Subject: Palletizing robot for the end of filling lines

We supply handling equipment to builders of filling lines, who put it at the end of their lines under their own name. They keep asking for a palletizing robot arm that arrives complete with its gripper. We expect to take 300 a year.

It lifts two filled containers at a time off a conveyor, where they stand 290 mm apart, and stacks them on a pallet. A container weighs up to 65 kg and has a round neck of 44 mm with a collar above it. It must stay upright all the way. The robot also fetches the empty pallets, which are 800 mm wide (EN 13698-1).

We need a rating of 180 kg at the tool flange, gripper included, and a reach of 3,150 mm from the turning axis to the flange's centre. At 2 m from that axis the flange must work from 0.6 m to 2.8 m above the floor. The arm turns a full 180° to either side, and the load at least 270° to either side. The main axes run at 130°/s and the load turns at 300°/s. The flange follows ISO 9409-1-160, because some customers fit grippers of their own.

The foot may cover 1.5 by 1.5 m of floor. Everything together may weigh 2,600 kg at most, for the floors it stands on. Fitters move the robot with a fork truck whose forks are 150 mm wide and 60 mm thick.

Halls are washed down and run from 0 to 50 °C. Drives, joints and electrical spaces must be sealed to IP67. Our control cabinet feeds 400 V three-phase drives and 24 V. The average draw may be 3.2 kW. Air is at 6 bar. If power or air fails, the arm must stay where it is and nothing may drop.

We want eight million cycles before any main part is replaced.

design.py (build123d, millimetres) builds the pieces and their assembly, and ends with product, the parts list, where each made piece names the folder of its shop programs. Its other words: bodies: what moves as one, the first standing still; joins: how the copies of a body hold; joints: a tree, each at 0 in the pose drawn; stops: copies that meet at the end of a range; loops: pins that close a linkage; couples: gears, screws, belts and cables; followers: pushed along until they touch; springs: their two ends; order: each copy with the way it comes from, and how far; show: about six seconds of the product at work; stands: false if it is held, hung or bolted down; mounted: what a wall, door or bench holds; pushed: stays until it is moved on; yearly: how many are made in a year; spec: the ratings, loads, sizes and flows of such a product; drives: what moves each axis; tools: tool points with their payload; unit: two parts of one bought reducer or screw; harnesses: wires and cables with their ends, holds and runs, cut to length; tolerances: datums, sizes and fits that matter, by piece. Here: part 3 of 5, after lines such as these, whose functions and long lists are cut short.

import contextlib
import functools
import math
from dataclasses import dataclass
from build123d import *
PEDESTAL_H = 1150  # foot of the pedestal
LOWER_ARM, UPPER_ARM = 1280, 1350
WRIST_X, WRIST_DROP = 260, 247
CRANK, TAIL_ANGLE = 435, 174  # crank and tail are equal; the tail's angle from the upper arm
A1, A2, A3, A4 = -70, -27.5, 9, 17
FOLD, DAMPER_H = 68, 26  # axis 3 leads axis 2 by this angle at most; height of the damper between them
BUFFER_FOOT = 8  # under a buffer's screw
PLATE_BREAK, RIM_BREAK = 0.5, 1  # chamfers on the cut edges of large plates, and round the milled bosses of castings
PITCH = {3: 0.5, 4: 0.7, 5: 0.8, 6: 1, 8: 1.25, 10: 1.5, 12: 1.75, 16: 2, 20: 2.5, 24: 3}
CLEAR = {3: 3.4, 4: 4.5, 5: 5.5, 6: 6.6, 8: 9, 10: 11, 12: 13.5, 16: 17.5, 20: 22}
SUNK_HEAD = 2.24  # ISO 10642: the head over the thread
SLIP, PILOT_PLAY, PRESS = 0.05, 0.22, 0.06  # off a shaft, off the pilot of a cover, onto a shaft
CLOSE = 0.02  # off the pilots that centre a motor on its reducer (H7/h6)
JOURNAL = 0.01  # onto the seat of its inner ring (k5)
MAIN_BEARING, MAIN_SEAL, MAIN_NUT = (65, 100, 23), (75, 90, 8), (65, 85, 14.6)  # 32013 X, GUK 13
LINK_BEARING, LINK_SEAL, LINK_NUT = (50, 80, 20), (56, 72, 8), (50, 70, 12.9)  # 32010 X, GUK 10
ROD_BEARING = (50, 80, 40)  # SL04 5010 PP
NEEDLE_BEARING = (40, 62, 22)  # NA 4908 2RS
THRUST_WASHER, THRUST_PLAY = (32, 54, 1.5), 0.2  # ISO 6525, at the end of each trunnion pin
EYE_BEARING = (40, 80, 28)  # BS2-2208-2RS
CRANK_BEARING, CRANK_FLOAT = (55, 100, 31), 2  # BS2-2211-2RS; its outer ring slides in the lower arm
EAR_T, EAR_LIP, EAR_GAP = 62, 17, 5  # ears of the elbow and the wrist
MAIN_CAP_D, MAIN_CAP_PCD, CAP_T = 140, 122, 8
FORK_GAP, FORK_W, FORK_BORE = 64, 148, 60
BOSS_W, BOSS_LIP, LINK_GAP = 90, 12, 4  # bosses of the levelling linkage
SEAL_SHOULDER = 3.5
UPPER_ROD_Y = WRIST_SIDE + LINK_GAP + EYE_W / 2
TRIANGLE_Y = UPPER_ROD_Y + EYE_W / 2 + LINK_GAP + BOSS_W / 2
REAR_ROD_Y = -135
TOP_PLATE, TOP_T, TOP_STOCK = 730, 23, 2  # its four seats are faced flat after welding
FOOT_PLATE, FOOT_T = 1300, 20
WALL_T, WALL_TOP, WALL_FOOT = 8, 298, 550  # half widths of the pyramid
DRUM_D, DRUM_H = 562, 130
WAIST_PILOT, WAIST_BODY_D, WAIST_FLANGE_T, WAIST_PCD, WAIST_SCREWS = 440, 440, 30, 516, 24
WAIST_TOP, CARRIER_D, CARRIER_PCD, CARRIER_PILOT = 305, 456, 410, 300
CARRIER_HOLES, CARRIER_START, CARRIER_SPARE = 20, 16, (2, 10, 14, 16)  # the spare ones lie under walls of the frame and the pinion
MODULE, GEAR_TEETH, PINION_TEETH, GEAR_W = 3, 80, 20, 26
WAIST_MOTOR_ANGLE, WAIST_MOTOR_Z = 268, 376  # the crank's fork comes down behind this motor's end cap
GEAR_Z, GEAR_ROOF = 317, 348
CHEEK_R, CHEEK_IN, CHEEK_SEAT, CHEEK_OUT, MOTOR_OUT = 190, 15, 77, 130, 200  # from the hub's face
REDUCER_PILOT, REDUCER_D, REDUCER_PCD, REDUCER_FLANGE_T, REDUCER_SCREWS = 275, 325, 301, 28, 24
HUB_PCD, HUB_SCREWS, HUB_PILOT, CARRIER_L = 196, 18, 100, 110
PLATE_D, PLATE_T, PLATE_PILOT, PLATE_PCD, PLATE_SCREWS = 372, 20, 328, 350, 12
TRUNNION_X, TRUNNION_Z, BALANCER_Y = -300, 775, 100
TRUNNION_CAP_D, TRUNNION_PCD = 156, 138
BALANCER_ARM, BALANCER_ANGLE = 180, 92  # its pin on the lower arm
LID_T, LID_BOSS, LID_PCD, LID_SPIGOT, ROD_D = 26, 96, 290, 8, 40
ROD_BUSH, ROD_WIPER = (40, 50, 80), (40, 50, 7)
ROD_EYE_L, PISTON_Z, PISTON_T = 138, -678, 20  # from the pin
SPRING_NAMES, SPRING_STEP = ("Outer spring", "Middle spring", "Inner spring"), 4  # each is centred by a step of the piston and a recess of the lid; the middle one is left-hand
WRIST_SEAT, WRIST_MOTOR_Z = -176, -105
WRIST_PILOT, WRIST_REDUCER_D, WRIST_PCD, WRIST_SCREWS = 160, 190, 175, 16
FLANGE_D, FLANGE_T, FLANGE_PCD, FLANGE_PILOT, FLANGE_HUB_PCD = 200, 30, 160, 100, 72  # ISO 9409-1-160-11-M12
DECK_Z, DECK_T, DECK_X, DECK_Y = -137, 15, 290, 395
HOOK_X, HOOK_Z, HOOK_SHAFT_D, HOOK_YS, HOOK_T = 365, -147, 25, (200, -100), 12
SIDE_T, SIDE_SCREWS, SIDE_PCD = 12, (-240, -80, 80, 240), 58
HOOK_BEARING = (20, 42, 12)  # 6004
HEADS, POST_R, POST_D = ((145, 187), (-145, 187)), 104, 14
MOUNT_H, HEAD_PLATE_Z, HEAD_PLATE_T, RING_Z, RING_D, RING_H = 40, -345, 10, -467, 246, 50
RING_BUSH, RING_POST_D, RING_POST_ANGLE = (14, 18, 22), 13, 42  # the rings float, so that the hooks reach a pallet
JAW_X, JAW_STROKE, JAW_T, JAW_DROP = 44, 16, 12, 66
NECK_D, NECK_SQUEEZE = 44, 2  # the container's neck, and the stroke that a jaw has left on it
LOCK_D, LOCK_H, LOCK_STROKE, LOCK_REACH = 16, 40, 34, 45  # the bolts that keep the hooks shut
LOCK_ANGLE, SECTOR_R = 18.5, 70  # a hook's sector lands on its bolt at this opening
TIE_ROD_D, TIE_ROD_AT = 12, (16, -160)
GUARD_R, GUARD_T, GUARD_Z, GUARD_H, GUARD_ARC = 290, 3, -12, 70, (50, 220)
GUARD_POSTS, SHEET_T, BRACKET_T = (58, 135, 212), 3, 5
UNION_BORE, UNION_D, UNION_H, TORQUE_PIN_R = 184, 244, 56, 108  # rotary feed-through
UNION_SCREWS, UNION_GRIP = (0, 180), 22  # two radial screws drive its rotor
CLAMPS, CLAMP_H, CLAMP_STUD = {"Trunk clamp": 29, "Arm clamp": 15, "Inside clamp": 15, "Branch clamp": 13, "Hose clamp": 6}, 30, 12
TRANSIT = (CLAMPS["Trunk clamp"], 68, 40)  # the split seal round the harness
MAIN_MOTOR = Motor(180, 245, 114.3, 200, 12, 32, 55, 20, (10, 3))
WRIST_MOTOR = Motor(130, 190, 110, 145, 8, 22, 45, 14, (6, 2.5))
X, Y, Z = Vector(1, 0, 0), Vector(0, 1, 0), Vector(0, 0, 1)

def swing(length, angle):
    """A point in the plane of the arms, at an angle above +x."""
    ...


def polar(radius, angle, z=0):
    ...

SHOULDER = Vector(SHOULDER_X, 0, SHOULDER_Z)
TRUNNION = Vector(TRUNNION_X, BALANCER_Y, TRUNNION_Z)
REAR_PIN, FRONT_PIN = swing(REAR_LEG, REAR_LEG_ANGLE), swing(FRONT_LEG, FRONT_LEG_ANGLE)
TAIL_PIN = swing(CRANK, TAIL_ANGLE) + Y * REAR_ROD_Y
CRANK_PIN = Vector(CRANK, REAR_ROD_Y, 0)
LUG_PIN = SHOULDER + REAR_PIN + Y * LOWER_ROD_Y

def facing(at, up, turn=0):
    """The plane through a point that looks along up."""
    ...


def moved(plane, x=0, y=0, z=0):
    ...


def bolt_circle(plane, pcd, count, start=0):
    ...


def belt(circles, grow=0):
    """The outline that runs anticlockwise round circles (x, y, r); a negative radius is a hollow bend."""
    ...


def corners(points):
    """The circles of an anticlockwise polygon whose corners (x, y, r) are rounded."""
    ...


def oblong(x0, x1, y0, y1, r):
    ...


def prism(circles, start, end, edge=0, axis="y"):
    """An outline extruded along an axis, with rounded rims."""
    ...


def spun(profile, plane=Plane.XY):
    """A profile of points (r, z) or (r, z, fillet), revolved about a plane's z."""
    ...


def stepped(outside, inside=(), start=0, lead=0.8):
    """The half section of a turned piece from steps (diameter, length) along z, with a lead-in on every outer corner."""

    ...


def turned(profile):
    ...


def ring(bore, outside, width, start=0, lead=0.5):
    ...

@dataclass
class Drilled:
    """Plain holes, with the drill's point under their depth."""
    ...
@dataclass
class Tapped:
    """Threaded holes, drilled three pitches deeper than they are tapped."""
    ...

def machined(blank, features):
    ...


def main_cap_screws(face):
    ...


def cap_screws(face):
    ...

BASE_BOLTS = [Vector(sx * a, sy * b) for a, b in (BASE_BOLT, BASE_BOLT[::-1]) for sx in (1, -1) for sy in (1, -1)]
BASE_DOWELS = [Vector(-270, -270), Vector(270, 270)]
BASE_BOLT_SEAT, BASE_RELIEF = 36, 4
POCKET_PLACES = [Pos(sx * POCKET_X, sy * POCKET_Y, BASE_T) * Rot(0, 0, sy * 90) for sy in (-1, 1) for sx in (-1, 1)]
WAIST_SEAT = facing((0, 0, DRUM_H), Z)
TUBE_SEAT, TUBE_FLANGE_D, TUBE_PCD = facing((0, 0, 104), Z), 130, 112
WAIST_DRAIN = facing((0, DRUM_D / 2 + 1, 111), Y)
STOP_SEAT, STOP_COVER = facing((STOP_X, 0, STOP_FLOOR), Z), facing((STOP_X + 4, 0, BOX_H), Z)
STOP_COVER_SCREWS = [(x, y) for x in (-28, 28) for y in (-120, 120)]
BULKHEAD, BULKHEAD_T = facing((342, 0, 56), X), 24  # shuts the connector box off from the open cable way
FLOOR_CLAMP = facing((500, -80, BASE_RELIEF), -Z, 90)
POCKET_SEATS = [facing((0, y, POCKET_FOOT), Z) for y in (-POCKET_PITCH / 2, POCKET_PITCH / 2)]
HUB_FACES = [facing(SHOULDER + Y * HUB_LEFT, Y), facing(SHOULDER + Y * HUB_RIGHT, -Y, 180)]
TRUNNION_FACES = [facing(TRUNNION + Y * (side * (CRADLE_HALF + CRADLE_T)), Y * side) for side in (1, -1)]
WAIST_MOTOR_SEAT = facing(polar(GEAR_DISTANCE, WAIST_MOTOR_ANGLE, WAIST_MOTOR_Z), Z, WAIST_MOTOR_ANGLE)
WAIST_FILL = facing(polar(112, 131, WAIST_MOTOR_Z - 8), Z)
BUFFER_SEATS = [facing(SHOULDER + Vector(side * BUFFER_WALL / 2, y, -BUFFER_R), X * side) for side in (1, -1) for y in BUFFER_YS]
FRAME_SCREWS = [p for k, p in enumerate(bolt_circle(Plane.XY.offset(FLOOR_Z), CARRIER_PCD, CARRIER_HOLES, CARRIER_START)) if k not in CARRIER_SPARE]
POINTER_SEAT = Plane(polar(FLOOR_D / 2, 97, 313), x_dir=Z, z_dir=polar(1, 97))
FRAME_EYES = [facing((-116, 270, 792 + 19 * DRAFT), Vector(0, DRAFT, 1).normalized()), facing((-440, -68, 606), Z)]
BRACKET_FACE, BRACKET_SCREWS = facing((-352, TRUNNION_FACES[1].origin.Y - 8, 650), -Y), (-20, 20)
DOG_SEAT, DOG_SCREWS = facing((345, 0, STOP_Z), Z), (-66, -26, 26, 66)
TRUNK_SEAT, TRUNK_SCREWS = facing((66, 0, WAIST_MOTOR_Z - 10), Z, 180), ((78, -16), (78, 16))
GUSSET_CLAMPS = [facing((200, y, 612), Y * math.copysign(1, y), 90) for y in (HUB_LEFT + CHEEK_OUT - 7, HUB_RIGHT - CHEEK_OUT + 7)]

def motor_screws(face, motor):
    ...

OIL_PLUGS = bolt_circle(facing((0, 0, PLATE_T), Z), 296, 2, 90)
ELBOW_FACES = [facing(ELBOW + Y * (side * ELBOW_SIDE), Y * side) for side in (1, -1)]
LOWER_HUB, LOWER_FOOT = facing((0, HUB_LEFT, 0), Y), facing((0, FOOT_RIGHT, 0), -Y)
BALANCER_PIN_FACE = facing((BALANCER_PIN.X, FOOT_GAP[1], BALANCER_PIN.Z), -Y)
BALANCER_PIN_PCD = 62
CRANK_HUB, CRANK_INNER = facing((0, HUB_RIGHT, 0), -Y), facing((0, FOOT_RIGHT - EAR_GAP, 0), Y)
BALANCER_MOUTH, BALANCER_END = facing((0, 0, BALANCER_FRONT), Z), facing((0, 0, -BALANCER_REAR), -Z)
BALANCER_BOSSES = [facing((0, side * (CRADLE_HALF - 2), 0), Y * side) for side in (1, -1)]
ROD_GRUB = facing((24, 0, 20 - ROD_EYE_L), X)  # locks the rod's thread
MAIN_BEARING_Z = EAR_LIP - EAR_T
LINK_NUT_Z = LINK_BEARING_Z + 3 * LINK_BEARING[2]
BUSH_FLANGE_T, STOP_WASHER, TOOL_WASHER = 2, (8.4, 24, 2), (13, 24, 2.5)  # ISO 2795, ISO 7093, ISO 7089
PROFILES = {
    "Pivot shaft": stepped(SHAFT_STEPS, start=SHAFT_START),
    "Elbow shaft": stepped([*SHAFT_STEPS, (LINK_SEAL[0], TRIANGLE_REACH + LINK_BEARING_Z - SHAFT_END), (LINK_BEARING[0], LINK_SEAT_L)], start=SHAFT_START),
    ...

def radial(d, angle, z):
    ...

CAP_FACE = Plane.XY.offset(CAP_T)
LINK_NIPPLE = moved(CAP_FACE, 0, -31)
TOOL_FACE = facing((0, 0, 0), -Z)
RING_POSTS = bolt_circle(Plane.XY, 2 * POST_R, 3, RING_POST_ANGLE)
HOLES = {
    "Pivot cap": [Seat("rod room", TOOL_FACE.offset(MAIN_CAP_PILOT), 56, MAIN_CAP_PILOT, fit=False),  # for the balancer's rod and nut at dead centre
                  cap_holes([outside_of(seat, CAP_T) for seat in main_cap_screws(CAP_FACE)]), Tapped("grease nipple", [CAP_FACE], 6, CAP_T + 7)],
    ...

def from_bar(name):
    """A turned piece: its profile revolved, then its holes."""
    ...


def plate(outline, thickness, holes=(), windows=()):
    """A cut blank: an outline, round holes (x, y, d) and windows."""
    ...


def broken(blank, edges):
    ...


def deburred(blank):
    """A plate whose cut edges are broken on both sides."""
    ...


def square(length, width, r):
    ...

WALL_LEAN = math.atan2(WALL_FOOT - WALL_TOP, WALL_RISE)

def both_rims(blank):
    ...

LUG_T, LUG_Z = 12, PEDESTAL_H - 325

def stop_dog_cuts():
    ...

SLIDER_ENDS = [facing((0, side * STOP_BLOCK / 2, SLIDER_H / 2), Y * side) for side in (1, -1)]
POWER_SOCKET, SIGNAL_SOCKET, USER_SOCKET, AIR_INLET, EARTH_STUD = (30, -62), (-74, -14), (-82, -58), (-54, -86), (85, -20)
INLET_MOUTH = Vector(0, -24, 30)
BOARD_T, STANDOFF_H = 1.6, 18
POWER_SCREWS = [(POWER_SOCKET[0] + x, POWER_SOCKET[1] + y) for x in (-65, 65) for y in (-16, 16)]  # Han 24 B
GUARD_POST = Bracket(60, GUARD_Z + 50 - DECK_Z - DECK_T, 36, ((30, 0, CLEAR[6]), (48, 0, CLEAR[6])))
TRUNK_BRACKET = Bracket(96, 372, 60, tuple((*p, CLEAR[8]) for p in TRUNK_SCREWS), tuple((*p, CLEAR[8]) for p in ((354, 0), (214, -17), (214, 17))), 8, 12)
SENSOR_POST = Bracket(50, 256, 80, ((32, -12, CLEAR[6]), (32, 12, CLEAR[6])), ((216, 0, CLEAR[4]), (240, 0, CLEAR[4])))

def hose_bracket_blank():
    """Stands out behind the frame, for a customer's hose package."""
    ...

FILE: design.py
def hose_bracket_cuts():
    """The rear rod passes 5 mm over the bracket, so its screws are sunk"""
    return [Drilled("screw holes", [moved(Plane.XY, 0, y, BRACKET_T) for y in BRACKET_SCREWS], CLEAR[6], BRACKET_T + 1, countersink=6 * SUNK_HEAD)]


def make_hose_bracket():
    return machined(hose_bracket_blank(), hose_bracket_cuts())


def make_cable_guard():
    with BuildPart() as guard:
        with BuildSketch(Plane.XZ) as strip:
            with Locations((GUARD_R, 0)):
                Rectangle(GUARD_T, GUARD_H, align=Align.MIN)
            chamfer(strip.vertices(), PLATE_BREAK)
        revolve(axis=Axis.Z, revolution_arc=GUARD_ARC[1] - GUARD_ARC[0])
    return guard.part


def make_guard_end():
    """Hoses are tied to it."""
    return plate(belt(oblong(-12, 40, -5, GUARD_H + 5, 4)), BRACKET_T, [(24, y, 9) for y in (15, GUARD_H - 15)])


GUARD_POST_PLACES = [Rot(0, 0, angle) * Pos(math.sqrt(GUARD_R**2 - (GUARD_POST.width / 2) ** 2), 0, 0) for angle in GUARD_POSTS]
SENSOR_POST_PLACE = Pos(-250, -198, 0) * Rot(0, 180, 0)
VALVE_PLACE, VALVE_SCREWS = Pos(-180, -275, 0) * Rot(0, 180, 0), (-66, 66)
DECK_CLAMPS = [facing((x, y, 0), -Z, -angle) for x, y, angle in ((-194, -20, 90), (-100, -70, 45), (110, -110, 10), (272, 130, 90))]
LOCK_PLACES = [Rot(0, 0, turn) * Pos(DECK_X, -HOOK_YS[0], DECK_T) for turn in (180, 0)]
LOCK_SCREWS = [moved(Plane.XY, x, y) for x in (-58, -14) for y in (-26, 26)]
LOCK_CLAMPS = [facing((side * 270, side * 60, DECK_T), Z, 90) for side in (-1, 1)]
POST_POINTS = [Vector(*head) + polar(POST_R, 30 + 120 * k) for head in HEADS for k in range(3)]


def foot_screws(place, bracket):
    return [Plane(place * Pos(-along, side, 0)) for along, side, _ in bracket.foot_holes]


def deck_blank():
    windows = [oblong(40, 215, -350, -130, 25), oblong(-100, 10, -350, -130, 25), oblong(140, 250, -90, 40, 25)]
    return plate(square(2 * DECK_X, 2 * DECK_Y, 5), DECK_T, [(0, 0, 80)], windows)


def deck_cuts():
    top = Plane.XY.offset(DECK_T)
    points = [p.origin for place in GUARD_POST_PLACES for p in foot_screws(place, GUARD_POST)]
    points += [p.origin for p in foot_screws(SENSOR_POST_PLACE, SENSOR_POST)] + [(VALVE_PLACE * Pos(x, 0, 0)).position for x in VALVE_SCREWS]
    points += [(place * p.location).position for place in LOCK_PLACES for p in LOCK_SCREWS]
    clamps = [seat.origin for seat in DECK_CLAMPS + LOCK_CLAMPS]
    return [
        Drilled("flange screws", bolt_circle(top, FLANGE_PCD, 6, 30), CLEAR[12], DECK_T + 1),
        Drilled("head screws", [moved(top, p.X, p.Y) for p in POST_POINTS], CLEAR[8], DECK_T + 1),
        Tapped("fittings", [moved(top, p.X, p.Y) for p in points], 6, DECK_T + 3),
        Tapped("hose clamps", [moved(top, p.X, p.Y) for p in clamps], 8, DECK_T + 3),
        *[Drilled("burrs where the taps leave", [facing((p.X, p.Y, 0), -Z) for p in places], d - PITCH[d], 2, countersink=d + 2 * PLATE_BREAK) for places, d in ((points, 6), (clamps, 8))],
        *[Tapped("side plate screws", [facing((x, side * DECK_Y, DECK_T / 2), Y * side) for x in SIDE_SCREWS], 6, 16) for side in (1, -1)],
    ]


def make_gripper_deck():
    return machined(deburred(deck_blank()), deck_cuts())


SIDE_SCREW_Z = DECK_Z + DECK_T / 2 - HOOK_Z


def side_plate_blank():
    outline = [(HOOK_X, 0, 48), (70, 232, -200), (-70, 232, -200), (-HOOK_X, 0, 48), (0, -318, -300)]
    return plate(belt(outline), SIDE_T, [(side * HOOK_X, 0, 36) for side in (1, -1)])


def side_plate_cuts():
    top = Plane.XY.offset(SIDE_T)
    return [
        Drilled("deck screws", [moved(top, x, SIDE_SCREW_Z) for x in SIDE_SCREWS], CLEAR[6], SIDE_T + 1),
        Drilled("actuator screws", bolt_circle(moved(top, -HOOK_X), SIDE_PCD, 2, 90), CLEAR[6], SIDE_T + 1),
        Tapped("bearing flange screws", bolt_circle(moved(top, HOOK_X), SIDE_PCD, 2, 90), 6, SIDE_T + 3),
    ]


def make_side_plate():
    return machined(deburred(side_plate_blank()), side_plate_cuts())


def make_side_tab():
    """Stands on a screw of the left side plate."""
    outline = [(-28, -38, 2), (30, -38, 2), (30, 12, 2), (24, 56, 2), (6, 56, 2), (10, 12, 4), (-28, 12, 2)]
    return plate(belt(corners(outline)), BRACKET_T, [(0, 0, CLEAR[6])])


HOOK_SHAFT_HALF = DECK_Y + SIDE_T
HOOK_JOURNAL = (HOOK_BEARING[0] + JOURNAL, 20)
PROFILES["Hook shaft"] = stepped([HOOK_JOURNAL, (HOOK_SHAFT_D, 2 * HOOK_SHAFT_HALF), HOOK_JOURNAL], start=-HOOK_SHAFT_HALF - 20)


def make_hook_shaft():
    return from_bar("Hook shaft")


def pallet_hook_blank():
    """x points to the middle of the gripper."""
    outline = [(-26, 26, 24), (-26, -90, 40), (28, -252, 20), (28, -338, 8), (94, -309, 2), (92, -302, 2), (50, -314, 3), (50, -246, 20), (18, -85, 60), (27, 26, 24)]
    over = DECK_Z + DECK_T + (LOCK_H + LOCK_D) / 2 - HOOK_Z
    land = [Vector(x, over).rotate(Axis.Z, LOCK_ANGLE) for x in (20, SECTOR_R)]
    with BuildPart() as hook:
        with BuildSketch():
            Circle(SECTOR_R)  # the bolt rides on this rim until the hook has shut
            Polygon((0, 0), (16, 20), *[(p.X, p.Y) for p in land], (-20, 110), (-50, 68), (-16, 14), align=None, mode=Mode.INTERSECT)
            add(Face(belt(corners(outline))))
            Circle((HOOK_SHAFT_D + 0.3) / 2, mode=Mode.SUBTRACT)
            with Locations(TIE_ROD_AT):
                Circle((TIE_ROD_D + 0.3) / 2, mode=Mode.SUBTRACT)
        extrude(amount=HOOK_T, dir=Z)
    return hook.part


def make_pallet_hook():
    blank = pallet_hook_blank()
    return broken(blank, both_rims(blank))


CHUCK_SCREWS = [(x, y) for x in (-40, 40) for y in (-30, 30)]


def head_plate_blank():
    return plate(Wire.make_circle(POST_R + 15), HEAD_PLATE_T, windows=[oblong(-80, 80, -20, 20, 5)])


def head_plate_cuts():
    top = Plane.XY.offset(HEAD_PLATE_T)
    return [Drilled("posts", bolt_circle(top, 2 * POST_R, 3, 30), CLEAR[8], HEAD_PLATE_T + 1),
            Drilled("bushes", [p.offset(HEAD_PLATE_T) for p in RING_POSTS], RING_BUSH[1], HEAD_PLATE_T + 3, reamed=True),
            Drilled("gripper screws", [moved(top, *p) for p in CHUCK_SCREWS], CLEAR[6], HEAD_PLATE_T + 1)]


def make_head_plate():
    return machined(head_plate_blank(), head_plate_cuts())


JAW_SCREWS, PAD_SCREWS = (-24, -44), (-6, 6)


def jaw_blank():
    """It stands in the head's middle plane; the head's axis is at -x."""
    return plate(belt(corners([(-12, -13, 3), (-12, -JAW_DROP, 1), (12, -JAW_DROP, 1), (22, -13, 3)])), JAW_T)


def jaw_cuts():
    return [Drilled("screw holes", [moved(Plane.XY, 0, y, JAW_T) for y in JAW_SCREWS], CLEAR[8], JAW_T + 1),
            Tapped("pad screws", [facing((x, -JAW_DROP, JAW_T / 2), -Y) for x in PAD_SCREWS], 6, 10)]


def make_gripper_jaw():
    return machined(jaw_blank(), jaw_cuts())


def jaw_pad_blank():
    """The two pads of a head enclose 280 degrees of the neck, under its collar; the head's axis is at the origin."""
    with BuildPart() as pad:
        with BuildSketch():
            add(Face(belt(corners([(5, -34, 3), (26, -34, 8), (JAW_X + 14, -10, 4), (JAW_X + 14, 10, 4), (26, 34, 8), (5, 34, 3)]))))
            with Locations((-NECK_SQUEEZE, 0)):
                Circle(NECK_D / 2, mode=Mode.SUBTRACT)
        extrude(amount=JAW_T, dir=Z)
    return pad.part


def jaw_pad_cuts():
    return [Drilled("screw holes", [moved(TOOL_FACE, JAW_X + x) for x in PAD_SCREWS], CLEAR[6], JAW_T + 1)]


def make_jaw_pad():
    return machined(jaw_pad_blank(), jaw_pad_cuts())


# ---------------------------------------------------------------- Bought parts, to their catalogue sizes

CAP_HEADS = {4: (7, 3), 5: (8.5, 4), 6: (10, 5), 8: (13, 6), 10: (16, 8), 12: (18, 10), 16: (24, 14), 20: (30, 17)}  # ISO 4762: head, key
NUTS = {4: (7, 3.2), 6: (10, 5.2), 8: (13, 4), 24: (36, 21.5)}  # ISO 4032, and ISO 4035 for M8: flats, height
UP = (Align.CENTER, Align.CENTER, Align.MIN)


def hexagon(flats, z0, z1):
    return Solid.extrude(Face(Wire.make_polygon([polar(flats / math.sqrt(3), 60 * k, z0) for k in range(6)])), Z * (z1 - z0))


def block(x0, x1, y0, y1, z0, z1):
    return Solid.make_box(x1 - x0, y1 - y0, z1 - z0, Plane((x0, y0, z0)))


def stud(at, way, d, length):
    return Solid.make_cylinder(d / 2, length, facing(at, way))


def built(solids, less=()):
    with BuildPart() as piece:
        add(solids)
        if less:
            add(list(less), mode=Mode.SUBTRACT)
    return piece.part


def cap_screw(d, length):
    head, key = CAP_HEADS[d]
    shape = spun([(0, -length), (d / 2 - 0.6, -length), (d / 2, 0.6 - length), (d / 2, 0), (head / 2, 0), (head / 2, 0.9 * d), (head / 2 - 0.09 * d, d), (0, d)])
    return built(shape, [hexagon(key, 0.45 * d, d)])


def sunk_screw(d, length):
    r = d * SUNK_HEAD / 2
    shape = spun([(0, -length), (d / 2 - 0.6, -length), (d / 2, 0.6 - length), (d / 2, d / 2 - r), (r, 0), (0, 0)])
    return built(shape, [hexagon(round(0.65 * d), -0.4 * d, 0)])


def hex_nut(d):
    flats, height = NUTS[d]
    return built(hexagon(flats, 0, height), [Solid.make_cylinder(d / 2, height)])


def insert_nut():
    return built([hex_nut(24), ring(24, 33.8, 7.2, NUTS[24][1])])


def dowel(d, length):
    return turned(stepped([(d, length)], lead=d / 10))


def bearing_ring(size, inner):
    """One ring of a rolling bearing; the rolling elements are left undrawn."""
    bore, outside, width = size
    split = bore + 0.32 * (outside - bore)
    race = [(split, width * 0.3), (split + 3, width * 0.4), (split, width * 0.3)]
    if inner:
        return turned(stepped(race, [(bore, width)], lead=0.2))
    track = [(split + 0.1, width * 0.3 - 0.05), (split + 3.1, width * 0.4 + 0.1), (split + 0.1, width * 0.3 - 0.05)]
    return turned(stepped([(outside, width)], track, lead=0.2))


def shaft_seal(size):
    bore, outside, width = (size[0] / 2, size[1] / 2, size[2])
    return turned([(bore + 2, 0), (outside, 0), (outside, width), (outside - 2, width), (outside - 2, 2), (bore + 3.5, 2), (bore + 2, width - 1), (bore, width - 1), (bore, width - 2)])


def lock_nut(size):
    _, outside, width = size
    return built(ring(*size), [Rot(0, 0, 90 * k) * block(outside / 2 - 3, outside, -3.5, 3.5, 0, width) for k in range(4)])


def o_ring(bore, cord):
    return built(Solid.make_torus((bore + cord) / 2, cord / 2))


def eye_bolt(d):
    """DIN 580."""
    collar, eye_d, wire, shank = {10: (25, 35, 10, 17), 20: (40, 56, 16, 30)}[d]
    hoop = Solid.make_torus(eye_d / 2, wire / 2, facing((0, 0, eye_d / 2 + wire / 2 + 1), Y))
    return built([spun([(0, -shank), (d / 2, -shank), (d / 2, 0), (collar / 2, 0), (collar / 2 - 3, wire * 0.7), (0, wire * 0.7)]), hoop])


def grease_nipple(d):
    return built([hexagon(d + 1, 0, 4), spun([(0, -6), (d / 2, -6), (d / 2, 1), (2, 5), (2, 7), (3.2, 9), (2, 11), (0, 11)])])


def flush_nipple(d):
    return built([hexagon(d + 1, 0, 3), stud((0, 0, 0), -Z, d, 6)], [spun([(0, 0.5), (3, 3), (0, 3)])])


def breather():
    return turned(stepped([(6, 6), (9, 2)], start=-6, lead=0.4))


def oil_plug():
    return built(turned(stepped([(12, 12), (17, 4)], start=-12, lead=0.5)), [hexagon(6, -2, 4)])


def taper_plug():
    return built(turned(stepped([(12, 8)], start=-8, lead=0.5)), [hexagon(6, -5, 0)])


def damper():
    return built(spun([(0, -13), (5, -13), (5, 0), (19, 0), (19, 4), (15, DAMPER_H, 5), (0, DAMPER_H)]))


def buffer(size):
    """A block on a steel foot; its screw lies deep enough for half its length of stroke."""
    width, height, length = size
    body = prism(oblong(-width / 2, width / 2, -10, length, 8), -height / 2, height / 2) & block(-width, width, -height, height, 0, length)
    return built(body, [stud((0, 0, 0), Z, CLEAR[10], length), stud((0, 0, BUFFER_FOOT), Z, 18, length)])


def cable_transit():
    """As tightened: its four screws swell the rubber against the hole and the leads."""
    bore, outside, length = TRANSIT
    body = turned(stepped([(outside, length - 4), (outside + 10, 4)], [(bore, length)], BULKHEAD_T / 2 + 4 - length, 0.5))
    return built([body, *[stud(p.origin, Z, 8, 4) for p in bolt_circle(Plane.XY.offset(BULKHEAD_T / 2 + 4), 54, 4, 45)]])


def seal_bore(motor):
    return round(motor.spigot) + 6


def power_mouth(motor):
    return Vector(0, motor.square / 2 + 14, motor.length - 68)


def feedback_mouth(motor):
    return Vector(0, 52, motor.length - 16)

def motor_stator(motor):
    """Housing, winding and end shields; the flange's face is z = 0 and the sockets look toward +y."""
    half, length, groove = motor.square / 2, motor.length, seal_bore(motor) / 2
    waist = 0.55 * length
    with BuildPart() as stator:
        add(prism(oblong(-half, half, -half, half, 0.09 * motor.square), 0, waist, 1.5, "z"))
        with Locations(Plane.XY.offset(motor.flange)), PolarLocations(motor.pcd / 2 - motor.screw, 4, 45):
            Box(60, 120, length, align=(Align.MIN, Align.CENTER, Align.MIN), mode=Mode.SUBTRACT)
        add(spun([(0, -4), (motor.spigot / 2 - 0.5, -4), ((motor.spigot - CLOSE) / 2, -3.5), ((motor.spigot - CLOSE) / 2, 4), (half - 3, 4), (half - 3, length - 34, 5),
                  (44, length - 34), (43, length, 5), (0, length)]))
        mouth = power_mouth(motor)
        add([block(-30, 30, half - 20, half + 8, mouth.Z - 28, mouth.Z + 28), stud(mouth + Y * PLUG_THREAD * (motor is MAIN_MOTOR), -Y, 30, 20), stud(feedback_mouth(motor), -Y, 16, 14)])
        with Locations(Plane.XY.offset(length - 34)), PolarLocations(half - 12, 8, 22.5):
            Cylinder(4, 3, align=UP)
        with PolarLocations(motor.pcd / 2, 4, 45):
            Cylinder(CLEAR[motor.screw] / 2, motor.flange, align=UP, mode=Mode.SUBTRACT)
        add(spun([(groove, 0), (groove + 4, 0), (groove + 4, 2.4), (groove, 2.4)]), mode=Mode.SUBTRACT)
        journal, gap = motor.shaft / 2 + 4.05, 0.6 * half + 0.8
        add(spun([(0, -4), (journal, -4), (journal, 24), (gap, 24), (gap, length - 84), (half - 14, length - 84), (half - 14, length - 48), (journal, length - 48),
                  (journal, length - 30), (32, length - 30), (32, length - 4), (0, length - 4)]), mode=Mode.SUBTRACT)
    return stator.part


def motor_rotor(motor):
    journal, shoulder = motor.shaft + 8, 15
    steps = [(motor.shaft, motor.shaft_length - shoulder), (journal, shoulder + 24.05), (0.6 * motor.square, motor.length - 112), (journal, 6),
             (0.7 * motor.square, 4), (journal, 47.95), (16, 22)]
    key = block(0, motor.shaft / 2 + motor.key[1], -motor.key[0] / 2, motor.key[0] / 2, 3 - motor.shaft_length, -shoulder - 3)
    return built([turned(stepped(steps, start=-motor.shaft_length, lead=0.5)), key])


def motor_brake(motor):
    return ring(motor.shaft + 14, motor.square - 28, 29.6, motor.length - 77.6)


def motor_resolver(motor):
    return ring(17, 52, 20, motor.length - 30)


PLUG_DROP, PLUG_REACH, PLUG_THREAD = 72, 46, 10
MOTOR_PLUG = Plane(power_mouth(MAIN_MOTOR), x_dir=-Z, z_dir=Y).location


def power_plug():
    """An angled circular plug; it stands on z = 0 and its cable leaves toward +x."""
    body = turned(stepped([(42, 22), (34, 10), (38, 10), (30, 18), (34, 28)], lead=1))
    return built([body, stud((0, 0, PLUG_DROP), X, 26, PLUG_REACH - 16), stud((PLUG_REACH - 18, 0, PLUG_DROP), X, 30, 18)], [stud((0, 0, 0), Z, 30, PLUG_THREAD)])


def keyed_sleeve(steps, start, motor):
    top = start + sum(length for _, length in steps)
    floor = top - motor.shaft_length + 14
    keyway = block(0, motor.shaft / 2 + motor.key[1] + 0.3, -motor.key[0] / 2, motor.key[0] / 2, floor, top)
    return built(turned(stepped(steps, start=start, lead=0.5)), [stud((0, 0, floor), Z, motor.shaft + 0.02, top - floor), keyway])


def shoulder_case():
    shell = turned(stepped([(REDUCER_PILOT - CLOSE, CHEEK_SEAT - 12), (REDUCER_D, REDUCER_FLANGE_T)], [(240.1, 28.05), (226.1, 39.9), (240.1, 25.05)], 12))
    return machined(shell, [Drilled("", bolt_circle(Plane.XY.offset(CHEEK_SEAT + REDUCER_FLANGE_T), REDUCER_PCD, REDUCER_SCREWS, 7.5), CLEAR[12], REDUCER_FLANGE_T)])


def shoulder_carrier():
    body = turned(stepped([(HUB_PILOT - CLOSE, 8), (240, 40), (226, 40), (240, CARRIER_L - 80)], [(0, 70), (56, CARRIER_L - 62)], -8))
    return machined(body, [Drilled("", bolt_circle(Plane.XY.offset(CARRIER_L), HUB_PCD, HUB_SCREWS), CLEAR[16], CARRIER_L)])


def shoulder_input():
    return keyed_sleeve([(55.9, 46), (50, MOTOR_OUT - 15 - 108.05)], 62.05, MAIN_MOTOR)


def waist_case():
    shell = turned(stepped([(WAIST_PILOT - SLIP, 12), (DRUM_D - 2, WAIST_FLANGE_T), (WAIST_BODY_D + 24, 18), (WAIST_BODY_D, 90)], [(360.1, 50.05), (330.1, 49.9), (360.1, 50.05)], DRUM_H - 12))
    return machined(shell, [Drilled("", bolt_circle(WAIST_SEAT.offset(WAIST_FLANGE_T), WAIST_PCD, WAIST_SCREWS, 7.5), CLEAR[12], WAIST_FLANGE_T)])


WAIST_CARRIER_HOLES = [Tapped("frame screws", bolt_circle(Plane.XY.offset(WAIST_TOP), CARRIER_PCD, CARRIER_HOLES, CARRIER_START), 16, 25)]
WAIST_INPUT_HOLES = [Tapped("gear screws", bolt_circle(Plane.XY.offset(GEAR_Z), 146, 6), 8, 14)]
WRIST_CARRIER_HOLES = [Tapped("flange screws", bolt_circle(TOOL_FACE.offset(-FLANGE_T), FLANGE_HUB_PCD, 10), 10, 17)]


def waist_carrier():
    steps = [(360, 48), (330, 50), (360, 52), (CARRIER_D, 35), (CARRIER_PILOT - SLIP, 8)]
    return machined(turned(stepped(steps, [(104, 80), (138, 105), (270, 8)], 120)), WAIST_CARRIER_HOLES)


def waist_input():
    return machined(turned(stepped([(137.9, 105.95), (170, 11), (110 - SLIP, 12)], [(100, 128.95)], 200.05)), WAIST_INPUT_HOLES)


WRIST_CASE_Z = WRIST_DROP + WRIST_SEAT - 18


def wrist_case():
    shell = turned(stepped([(WRIST_PILOT - 2, 17), (WRIST_REDUCER_D, 18), (WRIST_PILOT - CLOSE, 27)], [(128.1, 18.05), (116.1, 23.9), (128.1, 20.05)], WRIST_CASE_Z - 17))
    return machined(shell, [Drilled("", bolt_circle(TOOL_FACE.offset(-WRIST_CASE_Z), WRIST_PCD, WRIST_SCREWS), CLEAR[8], 18)])


def wrist_carrier():
    return machined(turned(stepped([(50 - SLIP, 6), (128, 24), (116, 24), (128, 18)], [(0, 40), (36, 32)], FLANGE_T - 6)), WRIST_CARRIER_HOLES)


def wrist_input():
    return keyed_sleeve([(35.9, WRIST_DROP + WRIST_MOTOR_Z - 15 - 64.05)], 64.05, WRIST_MOTOR)


CHUCK_HOLES = [Tapped("", [moved(TOOL_FACE, *p) for p in CHUCK_SCREWS], 6, 12)]
CHUCK_H, CHUCK_PINION_R = 96, 6
CHUCK_SWITCH = Vector(0, -24, CHUCK_H + 8)


def chuck_case():
    """A parallel air gripper that stands on z = 0, with its fingers downward."""
    reach = JAW_X + JAW_STROKE + 12
    body = [prism(oblong(-58, 58, -38, 38, 8), 0, CHUCK_H, 2, "z"), block(-reach - 6, reach + 6, -24, 24, 0, 26)]
    ports = [stud((x, 0, CHUCK_H), Z, 11, 14) for x in (-7, 7)] + [stud(CHUCK_SWITCH, -Z, 10, 8)]
    slots = [block(-reach, reach, -16.05, 16.05, 5.95, 20.05), block(JAW_X - 12, reach, 5.95, 16.05, -1, 6), block(-reach, 12 - JAW_X, -16.05, -5.95, -1, 6)]
    slots.append(Solid.make_cylinder(2.03, 25.05))
    return machined(built(body + ports, slots), CHUCK_HOLES)


def chuck_finger():
    """With its half of the rack pair."""
    parts = [block(JAW_X - 12, JAW_X + 12, -16, 16, 6, 20), block(JAW_X - 12, JAW_X + 12, JAW_T / 2, 16, -54, 6), block(14 - JAW_X, JAW_X, CHUCK_PINION_R + 0.1, 16, 6, 20)]
    return machined(built(parts), FINGER_HOLES)


def chuck_pinion():
    """At its pitch circle, between the two racks."""
    return turned(stepped([(4, 5), (2 * CHUCK_PINION_R, 14), (4, 5)], start=1, lead=0.3))


FINGER_HOLES = [Tapped("", [facing((JAW_X, JAW_T / 2, z), -Y) for z in JAW_SCREWS], 8, 10)]
ACTUATOR_HOLES = [Tapped("", bolt_circle(TOOL_FACE, SIDE_PCD, 2, 90), 6, 15)]
ACTUATOR_GRUB, ACTUATOR_PORTS = facing((22, 0, 112), X), Vector(-44, -18, 48)
ACTUATOR_TAP, LOCK_PORT = Vector(0, 44, 55), Vector(-22, 0, LOCK_H + 12)  # the air that opens the hooks first draws their bolt


def actuator_case():
    shell = turned(stepped([(76, 30), (66, 36), (76, 30)], [(36.1, 20), (44.1, 56), (36.1, 20)]))
    return machined(built([shell, *[stud(ACTUATOR_PORTS + Z * dz, X, 11, 20) for dz in (-7, 7)], stud(ACTUATOR_TAP, -Y, 11, 14)]), ACTUATOR_HOLES)


def actuator_hub():
    hub = turned(stepped([(36, 18.05), (44, 55.9), (36, 24.05), (44, 24)], [(HOOK_SHAFT_D + SLIP, 122)], 2, 0.5))
    return built(hub, [stud(ACTUATOR_GRUB.origin, -X, 8, 12)])


def lock_case():
    """A single-acting cylinder whose spring pushes the bolt out, toward +x."""
    parts = [block(-69, 0, -20, 20, 0, LOCK_H), block(-66, -6, -32, 32, 0, 8), stud(LOCK_PORT, -Z, 11, 12)]
    bores = [stud((0, 0, LOCK_H / 2), -X, LOCK_D + SLIP, 26), stud((-26, 0, LOCK_H / 2), -X, 32 + SLIP, LOCK_STROKE + 6)]
    return built(parts, bores + [stud(p.origin, Z, CLEAR[6], 8) for p in LOCK_SCREWS])


def lock_bolt():
    return built(spun(stepped([(32, 6), (LOCK_D, 26 + LOCK_REACH)], start=-32), facing((0, 0, LOCK_H / 2), X)))


def ring_bush():
    bore, outside, length = RING_BUSH
    return turned(stepped([(outside + 0.04, length - BUSH_FLANGE_T), (22, BUSH_FLANGE_T)], [(bore, length)], BUSH_FLANGE_T - length, 0.3))


VALVE_PORTS = [Vector(x, 44, 40) for x in (-42, -14, 14, 42)]
VALVE_INPUT = Vector(0, -4, 26)  # from the ports of a head to the socket of its switch


def valve_terminal():
    """Four 5/2 valves on a manifold, with one inlet, a bus socket and three inputs."""
    parts = [block(-74, 74, -30, 30, 0, 8), block(-56, 56, -34, 34, 8, 54), *[block(p.X - 13, p.X + 13, -30, 30, 54, 76) for p in VALVE_PORTS]]
    parts += [stud(p + Z * dz, -Y, 11, 12) for p in VALVE_PORTS for dz in (-7, 7)]
    parts += [stud(p + VALVE_INPUT, -Y, 10, 12) for p in VALVE_PORTS[1:3]]
    parts += [stud((-66, y, 36), X, 14, 12) for y in (-18, 18)] + [stud((66, 18, 36), -X, 14, 12)]
    return built(parts, [stud((x, 0, 0), Z, CLEAR[6], 8) for x in VALVE_SCREWS])


SENSOR_HOLES = [Tapped("", [facing((0, 0, along), -X) for along, _, _ in SENSOR_POST.leg_holes], 4, 9)]


def pallet_sensor():
    return machined(built([block(0, 32, -10, 10, 206, 256), stud((16, 0, 196), Z, 10, 10)]), SENSOR_HOLES)


def power_socket():
    """A bulkhead housing with its insert; the panel's outer face is z = 0."""
    x, y = POWER_SOCKET
    return built([block(-70, 70, -21.5, 21.5, 0, 4), block(-60, 60, -21.5, 21.5, 4, 29), block(-54, 54, -16, 16, -12, 0)],
                 [stud((px - x, py - y, 0), Z, CLEAR[4], 4) for px, py in POWER_SCREWS])


def power_hood():
    return built([prism(oblong(-60, 60, -21.5, 21.5, 6), 29, 105, 3, "z"), stud((0, -20, 68), -Y, 36, 30)])


def bulkhead(d):
    """A round socket with a fine thread through the panel."""
    return turned(stepped([(d, 16), (d + 6, 4), (d + 2, 16)], start=-16, lead=0.5))


def air_inlet():
    body = turned(stepped([(16, 16), (20, 4), (14, INLET_MOUTH.Z + 4)], start=-16, lead=0.4))
    way = [stud(Z * -16, Z, 6.1, 14), stud(Z * -16, Z, 4, INLET_MOUTH.Z + 19), stud(INLET_MOUTH, Y, 6.1, 14), stud(INLET_MOUTH, Y, 3.8, -INLET_MOUTH.Y)]
    return built([body, stud(INLET_MOUTH, Y, 12, -INLET_MOUTH.Y)], way)


def bulkhead_nut(d):
    return built(hexagon(d + 4, 0, 5), [Solid.make_cylinder(d / 2, 5)])


def push_button():
    lugs = [block(x - 0.2, x + 0.2, -1.4, 1.4, -20, -14) for x in (-2.5, 2.5)]
    return built([turned(stepped([(12, 14), (17, 2), (10, 3)], start=-14, lead=0.4)), *lugs])


def cable_clamp(bore, tapped=False):
    """A hinged, rubber-lined ring on a stud or a tapped foot; the bundle runs along x."""
    hoop = facing((0, 0, CLAMP_H), X).location * ring(bore, bore + 9, 18, -9)
    top = CLAMP_H + bore / 2
    parts = [hoop, hexagon(13, 0, CLAMP_H - bore / 2 - 2), block(-7, 7, -3, 3, top + 3, top + 15), stud((0, -7, top + 10), Y, 7, 14)]
    return built(parts, [stud((0, 0, 0), Z, 8, CLAMP_STUD + 3)]) if tapped else built([*parts, stud((0, 0, 0), -Z, 8, CLAMP_STUD)])


def union_port(angle, z):
    return radial(UNION_D + 20, angle, z)


UNION_IN = [union_port(angle, -20) for angle in (28, 48)]  # bus, air
UNION_OUT = [union_port(angle, 9 - UNION_H) for angle in (266, 250)]


def union_stator():
    shell = turned(stepped([(UNION_D, 33)], [(194.1, 10), (200.1, 13), (194.1, 10)], -37, 0.4))
    return built([shell, *[stud(p.origin, -p.z_dir, 12, 14) for p in UNION_IN]], [stud((-TORQUE_PIN_R, 0, -16), Z, 10.2, 14)])


def union_rotor():
    sleeve = turned(stepped([(UNION_D, 18), (194, 11.05), (200, 12.9), (194, 13.05)], [(UNION_BORE, UNION_H - 1)], -UNION_H, 0.4))
    holes = [stud(p.offset(start).origin, p.z_dir, d, 40) for p in HOLES["Gripper adapter"][2].planes for start, d in ((-1, CLEAR[6]), (UNION_GRIP, 11))]
    return built([sleeve, *[stud(p.origin, -p.z_dir, 12, 14) for p in UNION_OUT]], holes)


def standoff():
    return built(hexagon(7, 0, STANDOFF_H), [Solid.make_cylinder(2, STANDOFF_H)])


# ---------------------------------------------------------------- Where the links stand


def pitched(at, angle):
    return Pos(at) * Rot(0, -angle, 0)


ELBOW_AT = SHOULDER + swing(LOWER_ARM, 90 - A2)
WRIST_AT = ELBOW_AT + swing(UPPER_ARM, -A3)
PULL = SHOULDER + swing(BALANCER_ARM, BALANCER_ANGLE + 90 - A2) + Y * BALANCER_Y - TRUNNION
ON_BASE = Pos(0, 0, PEDESTAL_H)
ON_FRAME = ON_BASE * Rot(0, 0, 180 + A1)
ON_LOWER = ON_FRAME * pitched(SHOULDER, 90 - A2)
ON_CRANK = ON_FRAME * pitched(SHOULDER, TAIL_ANGLE - A3)
ON_UPPER = ON_FRAME * pitched(ELBOW_AT, -A3)
ON_REAR_ROD = ON_FRAME * pitched(SHOULDER + swing(CRANK, TAIL_ANGLE - A3) + Y * REAR_ROD_Y, 90 - A2)
ON_LOWER_ROD = ON_FRAME * pitched(LUG_PIN, 90 - A2)
ON_TRIANGLE = ON_FRAME * Pos(ELBOW_AT + Y * TRIANGLE_Y)
ON_UPPER_ROD = ON_FRAME * pitched(ELBOW_AT + FRONT_PIN + Y * UPPER_ROD_Y, -A3)
ON_WRIST = ON_FRAME * Pos(WRIST_AT)
ON_BALANCER = ON_FRAME * Pos(TRUNNION) * Rot(0, math.degrees(math.atan2(PULL.X, PULL.Z)), 0)
ON_PISTON = ON_BALANCER * Pos(0, 0, PULL.length)
ON_TOOL = ON_WRIST * Pos(WRIST_X, 0, -WRIST_DROP) * Rot(0, 0, A4)


# ---------------------------------------------------------------- The copies, in the order in which they are fitted

# Cap screws are class 12.9. Screws, studs, posts and plain nuts go in on medium thread locker, which also seals those that pass through a wall.
# The gear rooms are filled with grease; flange sealant closes their joints at the reducers' cases and carriers, the motor plates and the guide tube.
# The pivots' caps go on with it too, afresh each time one comes off.
# Shaft seals and dowels are drawn at their nominal sizes; they are sold with their press allowance.
PLACES, BODIES, JOINS, ORDER = {}, {"base": []}, [], [[]]


def place(name, body, where):
    """Records one copy and gives its name."""
    PLACES.setdefault(name, []).append(where)
    copy = f"{name}-{len(PLACES[name])}"
    BODIES.setdefault(body, []).append(copy)
    return copy


def point(where, at=(0, 0, 0)):
    return [round(v, 4) for v in (where * Pos(Vector(at))).position]


def heading(where, way=Z):
    return [round(v, 7) for v in (where * Pos(Vector(way))).position - where.position]


def step(copies, where, way=Z, travel=60, **more):
    """way is one direction, or a list of moves from the place outward."""
    route = {"path": [heading(where, move) for move in way]} if isinstance(way, list) else {"from": heading(where, way), "travel": travel}
    ORDER[-1].append({"put": copies, **(route if ORDER[-1] else {}), **more})


def fit(name, body, where, way=Z, travel=60, **joins):
    """Fits one copy, which comes from its own direction way; joins are kind = the other copies."""
    copy = place(name, body, where)
    step([copy], where, way, travel)
    for kind, others in joins.items():
        JOINS.extend([copy, other, kind] for other in ([others] if isinstance(others, str) else others))
    return copy


def fit_unit(parts, way=Z, travel=60):
    """Fits the parts (name, body, place) of one bought unit together."""
    copies = [place(*part) for part in parts]
    step(copies, parts[0][2], way, travel)
    return copies


def fit_all(name, body, link, planes, lift=0, travel=40):
    copies = [place(name, body, link * plane.offset(lift).location) for plane in planes]
    step(copies, link * planes[0].location, Z, travel)
    return copies


def screws(d, length, body, link, planes, lift=0):
    return fit_all(f"Screw M{d}x{length}", body, link, planes, lift, length + 2)


@contextlib.contextmanager
def aside(name, where, way=Z, travel=300, **more):
    """What is fitted inside this block is built on the bench, and then put on as one."""
    ORDER.append([])
    yield
    steps = ORDER.pop()
    ORDER[-1].append({"group": name, "steps": steps})
    step([f"@{name}"], where, way, travel, **more)


def bearing(kind, inner, outer, where, housing, way=Z, travel=100):
    rings = fit_unit([(f"{kind} bearing outer ring", outer, where), (f"{kind} bearing inner ring", inner, where)], way, travel)
    JOINS.append([rings[0], housing, "press"])
    return rings[1]


def close_pivot(cap, body, face, pattern, fitting="Grease nipple"):
    fit(cap, body, face)
    screws(6, 20, body, face, pattern(CAP_FACE))
    fit(fitting, body, face * (LINK_NIPPLE if cap == "Link cap" else CAP_FACE).location)


def main_pivot(face, body, housing, shaft="Pivot shaft"):
    """One side of the elbow or the wrist: the lock nut preloads a tapered roller bearing against the one opposite."""
    fit(shaft, "upper arm", face, travel=160, press="Upper arm-1")
    fit("Pivot seal", body, face * Pos(0, 0, SEAL_SHOULDER - EAR_T), travel=240, press=housing)
    bearing("Pivot", "upper arm", body, face * Pos(0, 0, MAIN_BEARING_Z), housing, travel=220)
    fit("Pivot lock nut", "upper arm", face * Pos(0, 0, MAIN_BEARING_Z + MAIN_BEARING[2]), travel=200)


def open_link(face, body, housing, pin_body, kind="Link", width=BOSS_W):
    """What goes into a boss before its pin."""
    fit("Link seal", body, face * Pos(0, 0, SEAL_SHOULDER - width), travel=100, press=housing)
    bearing(kind, pin_body, body, face * Pos(0, 0, BOSS_LIP - width), housing)


def cap_link(face, body, pin_body):
    """The nut clamps the inner rings; the cap presses on the outer rings through a shim."""
    fit("Link lock nut", pin_body, face * Pos(0, 0, LINK_NUT_Z))
    fit("Link shim", body, face * Pos(0, 0, LINK_NUT_Z))
    close_pivot("Link cap", body, face, cap_screws)


def close_link(face, body, housing, pin_body):
    """Spacer and second bearing slide onto the pin, and the cap preloads the pair."""
    fit("Link spacer", pin_body, face, travel=80)
    bearing("Link", pin_body, body, face * Pos(0, 0, LINK_NUT_Z - LINK_BEARING[2]), housing)
    cap_link(face, body, pin_body)


def rod_bearing(centre, body, rod, fork_body):
    bearing("Rod", fork_body, body, centre * Pos(0, 0, -ROD_BEARING[2] / 2), rod)
    fit("Eye ring", body, centre, press=rod)


def pin_fork(centre, body):
    fit("Fork pin", body, centre, travel=130)
    screws(6, 20, body, centre, cap_screws(CAP_FACE), FORK_W / 2)
    fit("Pin nipple", body, centre * CAP_FACE.offset(FORK_W / 2).location)
    fit("Fork sleeve", body, centre, -Z)
    screws(12, 45, body, centre, [facing((0, 0, -FORK_W / 2), -Z)])


def mount_motor(kind, motor, axis, body, seat, pinion=False):
    with aside(f"{axis} motor", seat, travel=300):
        turn = seat * Rot(0, 0, 180 / PINION_TEETH * pinion)
        parts = fit_unit([(f"{kind} motor stator", body, seat), (f"{kind} motor rotor", f"{axis} rotor", turn),
                          (f"{kind} motor brake", body, seat), (f"{kind} motor resolver", body, seat)])
        fit(f"{kind} motor O-ring", body, seat * Pos(0, 0, 1.2), -Z)
        if pinion:
            fit("Waist pinion", f"{axis} rotor", turn * Pos(0, 0, -motor.shaft_length), -Z, press=parts[1])  # shrunk on warm, over the key
    screws(motor.screw, 35 if motor is MAIN_MOTOR else 30, body, seat, motor_screws(Plane.XY, motor), motor.flange)
    if motor is MAIN_MOTOR:
        fit("Motor plug", body, seat * MOTOR_PLUG, [Z * 12, Y * 150, X * -300] if pinion else Z)


def plug(body, link, mouth):
    fit("Taper plug", body, link * mouth.offset(-2).location, travel=20)


HOLDS = {}


def clamp(hold, size, body, where, *way_in):
    """Fits a cable clamp, and records it as a hold of the wiring."""
    copy = fit(f"{size} clamp", body, where, [Z * (CLAMP_STUD + 4), *way_in] if way_in else Z, 30)
    HOLDS[hold] = {"by": copy, "at": point(where, Z * CLAMP_H), "along": heading(where, X)}


def mount_buffer(name, body, where):
    fit(name, body, where, travel=20)
    screws(10, 25, body, where, [Plane.XY], BUFFER_FOOT)


def build_pedestal():
    with aside("pedestal", Location()):
        foot, walls = fit("Pedestal foot", "base", Location()), []
        lean = Pos(0, WALL_T * math.cos(WALL_LEAN) - WALL_FOOT, FOOT_T) * Rot(90 - math.degrees(WALL_LEAN), 0, 0)
        for k in range(4):  # MAG fillet welds
            walls.append(fit("Pedestal wall", "base", Rot(0, 0, 90 * k) * lean, weld=[foot, *walls[-1:], *walls[: k // 3]]))
        for k in (0, 2):
            face = Rot(0, 0, 90 * k) * lean * Pos(-LUG_T / 2, (LUG_Z - FOOT_T) / math.cos(WALL_LEAN), WALL_T)
            fit("Lifting lug", "base", face * Plane.YZ.location, Y, weld=walls[k])
        top = fit("Pedestal top", "base", Pos(0, 0, PEDESTAL_H - TOP_T), weld=walls)
    for at in BASE_DOWELS:
        fit("Guide pin", "base", ON_BASE * Pos(at - Z * TOP_T), press=top)


ON_CENTRE_GEAR = ON_FRAME * Rot(0, 0, WAIST_MOTOR_ANGLE)
MOTOR_SEATS = [ON_FRAME * seat.location for seat in (WAIST_MOTOR_SEAT, *(hub.offset(MOTOR_OUT) for hub in HUB_FACES))]


def build_waist():
    fit("Base", "base", ON_BASE)
    screws(20, 80, "base", ON_BASE, [facing(p, Z) for p in BASE_BOLTS], BASE_BOLT_SEAT)  # class 8.8 at 385 N m: 120 kN each, in threads that strip at 310
    for where in POCKET_PLACES:
        fit("Fork pocket", "base", ON_BASE * where)
        screws(16, 70, "base", ON_BASE * where, POCKET_SEATS)
    way = ON_BASE * BULKHEAD.location
    transit = fit("Cable transit", "base", way, [Z * 70, Y * 110, Z * 200], press="Base-1")
    HOLDS["base"] = {"by": transit, "at": point(way), "along": heading(way)}
    clamp("floor", "Trunk", "base", ON_BASE * FLOOR_CLAMP.location)
    fit("Guide tube", "base", ON_BASE * TUBE_SEAT.location)
    screws(6, 16, "base", ON_BASE, bolt_circle(TUBE_SEAT, TUBE_PCD, 4, 45), 8)
    plug("base", ON_BASE, WAIST_DRAIN)
    fit_unit([("Waist reducer case", "base", ON_BASE), ("Waist reducer carrier", "frame", ON_FRAME), ("Waist reducer input", "centre gear", ON_CENTRE_GEAR)], travel=300)
    screws(12, 55, "base", ON_BASE, bolt_circle(WAIST_SEAT, WAIST_PCD, WAIST_SCREWS, 7.5), WAIST_FLANGE_T)
    fit("Centre gear", "centre gear", ON_CENTRE_GEAR * Pos(0, 0, GEAR_Z), travel=100)
    screws(8, 25, "centre gear", ON_CENTRE_GEAR, WAIST_INPUT_HOLES[0].planes, 14)
    with aside("frame", ON_FRAME):
        frame = fit("Frame", "frame", ON_FRAME)
        fit("Tube seal", "frame", ON_FRAME * Pos(0, 0, GEAR_ROOF), -Z, press=frame)
    screws(16, 55, "frame", ON_FRAME, FRAME_SCREWS)
    for seat in BUFFER_SEATS:
        mount_buffer("Arm buffer", "frame", ON_FRAME * seat.location)
    mount_motor("Main", MAIN_MOTOR, "axis 1", "frame", MOTOR_SEATS[0], pinion=True)
    plug("frame", ON_FRAME, WAIST_FILL)
    fit("Stop dog", "frame", ON_FRAME * DOG_SEAT.location)
    screws(12, 45, "frame", ON_FRAME * DOG_SEAT.location, stop_dog_cuts()[0].planes)
    slider, cover = ON_BASE * STOP_SEAT.location, ON_BASE * STOP_COVER.location
    with aside("waist stop", slider, travel=60):  # it slides on grease
        fit("Stop slider", "stop slider", slider)
        for seat in SLIDER_ENDS:
            mount_buffer("Waist buffer", "stop slider", slider * seat.location)
    fit("Stop cover", "base", cover)
    screws(6, 16, "base", cover, [moved(Plane.XY, *p) for p in STOP_COVER_SCREWS], SHEET_T)
    fit("Waist pointer", "frame", ON_FRAME * POINTER_SEAT.location, travel=20)
    screws(4, 10, "frame", ON_FRAME, [POINTER_SEAT], SHEET_T)
    post = ON_FRAME * TRUNK_SEAT.location
    fit("Trunk bracket", "frame", post)
    screws(8, 20, "frame", post, foot_screws(Location(), TRUNK_BRACKET), TRUNK_BRACKET.t)
    for (hold, size), (height, side, _) in zip((("frame", "Trunk"), ("left of post", "Arm"), ("right of post", "Arm")), TRUNK_BRACKET.leg_holes):
        seat, back = [facing((0, side, height), X, 90), facing((-TRUNK_BRACKET.t, side, height), -X, 90)][:: -1 if side else 1]
        clamp(hold, size, "frame", post * seat.location)
        fit("Nut M8", "frame", post * back.location, travel=20)
    for hold, seat in zip(("left gusset", "right gusset"), GUSSET_CLAMPS):
        clamp(hold, "Arm", "frame", ON_FRAME * seat.location)
    for seat in FRAME_EYES:
        fit("Frame eye bolt", "frame", ON_FRAME * seat.location, travel=34)


def build_shoulder():
    journal = ON_CRANK * CRANK_INNER.location
    with aside("lower arm and crank", ON_FRAME, travel=500):
        fit("Lower arm", "lower arm", ON_LOWER)
        with aside("crank", journal, -Z, 60):
            shaft = fit("Crank journal", "crank", journal, press=fit("Crank", "crank", ON_CRANK))
            rings = fit_unit([(f"Crank bearing {which} ring", body, journal * Pos(0, 0, EAR_GAP + CRANK_FLOAT)) for which, body in (("inner", "crank"), ("outer", "lower arm"))])
            JOINS.append([rings[0], shaft, "press"])
    for hub, axis, link, carrier, seat in zip(HUB_FACES, ("axis 2", "axis 3"), ("lower arm", "crank"),
                                              (ON_LOWER * LOWER_HUB.location, ON_CRANK * CRANK_HUB.location), MOTOR_SEATS[1:]):
        case, cheek = ON_FRAME * hub.location, ON_FRAME * hub.offset(CHEEK_OUT).location
        fit_unit([("Shoulder reducer case", "frame", case), ("Shoulder reducer carrier", link, carrier), ("Shoulder reducer input gear", f"{axis} rotor", case)], travel=400)
        screws(12, 45, "frame", case, bolt_circle(Plane.XY, REDUCER_PCD, REDUCER_SCREWS, 7.5), CHEEK_SEAT + REDUCER_FLANGE_T)
        screws(16, 140, link, carrier, bolt_circle(Plane.XY, HUB_PCD, HUB_SCREWS), CARRIER_L)
        fit("Motor plate", "frame", cheek, travel=100)
        screws(8, 30, "frame", cheek, bolt_circle(Plane.XY, PLATE_PCD, PLATE_SCREWS, 15), PLATE_T - 5)
        fit_all("Oil plug", "frame", cheek, OIL_PLUGS)
        mount_motor("Main", MAIN_MOTOR, axis, "frame", seat)


def build_balancer():
    mouth = ON_BALANCER * BALANCER_MOUTH.location
    with aside("balancer", ON_BALANCER, -Z, 800):
        housing = fit("Balancer housing", "balancer", ON_BALANCER)
        with aside("piston", ON_BALANCER, travel=500):
            fit("Balancer rod", "piston", ON_PISTON)
            fit("Balancer piston", "piston", ON_PISTON, -Z)
            fit("Piston nut", "piston", ON_PISTON * facing((0, 0, PISTON_Z - PISTON_T), -Z).location)
        for k, name in enumerate(SPRING_NAMES):
            fit(name, "balancer", ON_PISTON * Pos(0, 0, PISTON_Z + SPRING_STEP * k), travel=560)
        with aside("balancer lid", mouth, travel=200):  # a press holds it down on the springs
            lid = fit("Balancer lid", "balancer", mouth)
            fit("Balancer bush", "balancer", mouth * Pos(0, 0, LID_BOSS - ROD_WIPER[2] - ROD_BUSH[2]), travel=100, press=lid)
            fit("Rod wiper", "balancer", mouth * Pos(0, 0, LID_BOSS - ROD_WIPER[2]), press=lid)
        screws(12, 50, "balancer", mouth, bolt_circle(Plane.XY, LID_PCD, 4, 45), LID_T)
        rod_eye = fit("Balancer eye", "piston", ON_PISTON)
        fit("Set screw", "piston", ON_PISTON * ROD_GRUB.offset(-2).location)
        bearing("Eye", "lower arm", "piston", ON_PISTON * facing(Y * (-EYE_BEARING[2] / 2), Y).location, rod_eye)
        for face in BALANCER_BOSSES:
            fit("Thrust washer", "balancer", ON_BALANCER * face.offset(-NEEDLE_BEARING[2] - THRUST_WASHER[2] - THRUST_PLAY).location)
        rings = [bearing("Needle", "frame", "balancer", ON_BALANCER * face.offset(-NEEDLE_BEARING[2]).location, housing) for face in BALANCER_BOSSES]
        close_pivot("Pivot cap", "balancer", ON_BALANCER * BALANCER_END.location, main_cap_screws, "Breather")
    for face, inner, nipple in zip(TRUNNION_FACES, rings, ("Pin nipple", "Flush nipple")):  # the rear rod passes over the right one
        fit("Trunnion pin", "frame", ON_FRAME * face.location, travel=75, press=inner)
        screws(8, 20, "frame", ON_FRAME, bolt_circle(face, TRUNNION_PCD, 4, 45), CAP_T)
        fit(nipple, "frame", ON_FRAME * face.offset(CAP_T + 5).location)
    fit("Balancer pin", "lower arm", ON_LOWER * BALANCER_PIN_FACE.location, [Z * 78, X * 620, Y * 1000])  # a jack in place of the end cap holds the rod out
    for seat in bolt_circle(BALANCER_PIN_FACE.offset(CAP_T), BALANCER_PIN_PCD, 2):
        fit("Screw M8x25", "lower arm", ON_LOWER * seat.location, [Z * 60, X * 620, Y * 1000])
    fit("Hose bracket", "frame", ON_FRAME * BRACKET_FACE.location)
    fit_all("Countersunk screw M6x16", "frame", ON_FRAME, [moved(BRACKET_FACE, 0, y) for y in BRACKET_SCREWS], BRACKET_T)


def build_upper_arm():
    fit("Upper arm", "upper arm", ON_UPPER, travel=300)
    left, right = (ON_LOWER * face.location for face in ELBOW_FACES)
    main_pivot(right, "lower arm", "Lower arm-1")
    close_pivot("Pivot cap", "lower arm", right, main_cap_screws)
    main_pivot(left, "lower arm", "Lower arm-1", "Elbow shaft")
    cover = fit("Elbow ring", "lower arm", left, travel=180)
    screws(6, 20, "lower arm", left, main_cap_screws(CAP_FACE))
    fit("Link seal", "lower arm", left * Pos(0, 0, -1), travel=180, press=cover)
    forks = [(ON_CRANK * facing(CRANK_PIN, Y).location, "crank"), (ON_UPPER * facing(TAIL_PIN, Y).location, "upper arm")]
    with aside("rear rod", ON_CRANK, X):
        rod = fit("Rear rod", "rear rod", ON_REAR_ROD)
        for centre, body in forks:
            rod_bearing(centre, "rear rod", rod, body)
    for centre, body in forks:
        pin_fork(centre, body)


ON_WRIST_AXIS = ON_WRIST * Pos(WRIST_X, 0, -WRIST_DROP)
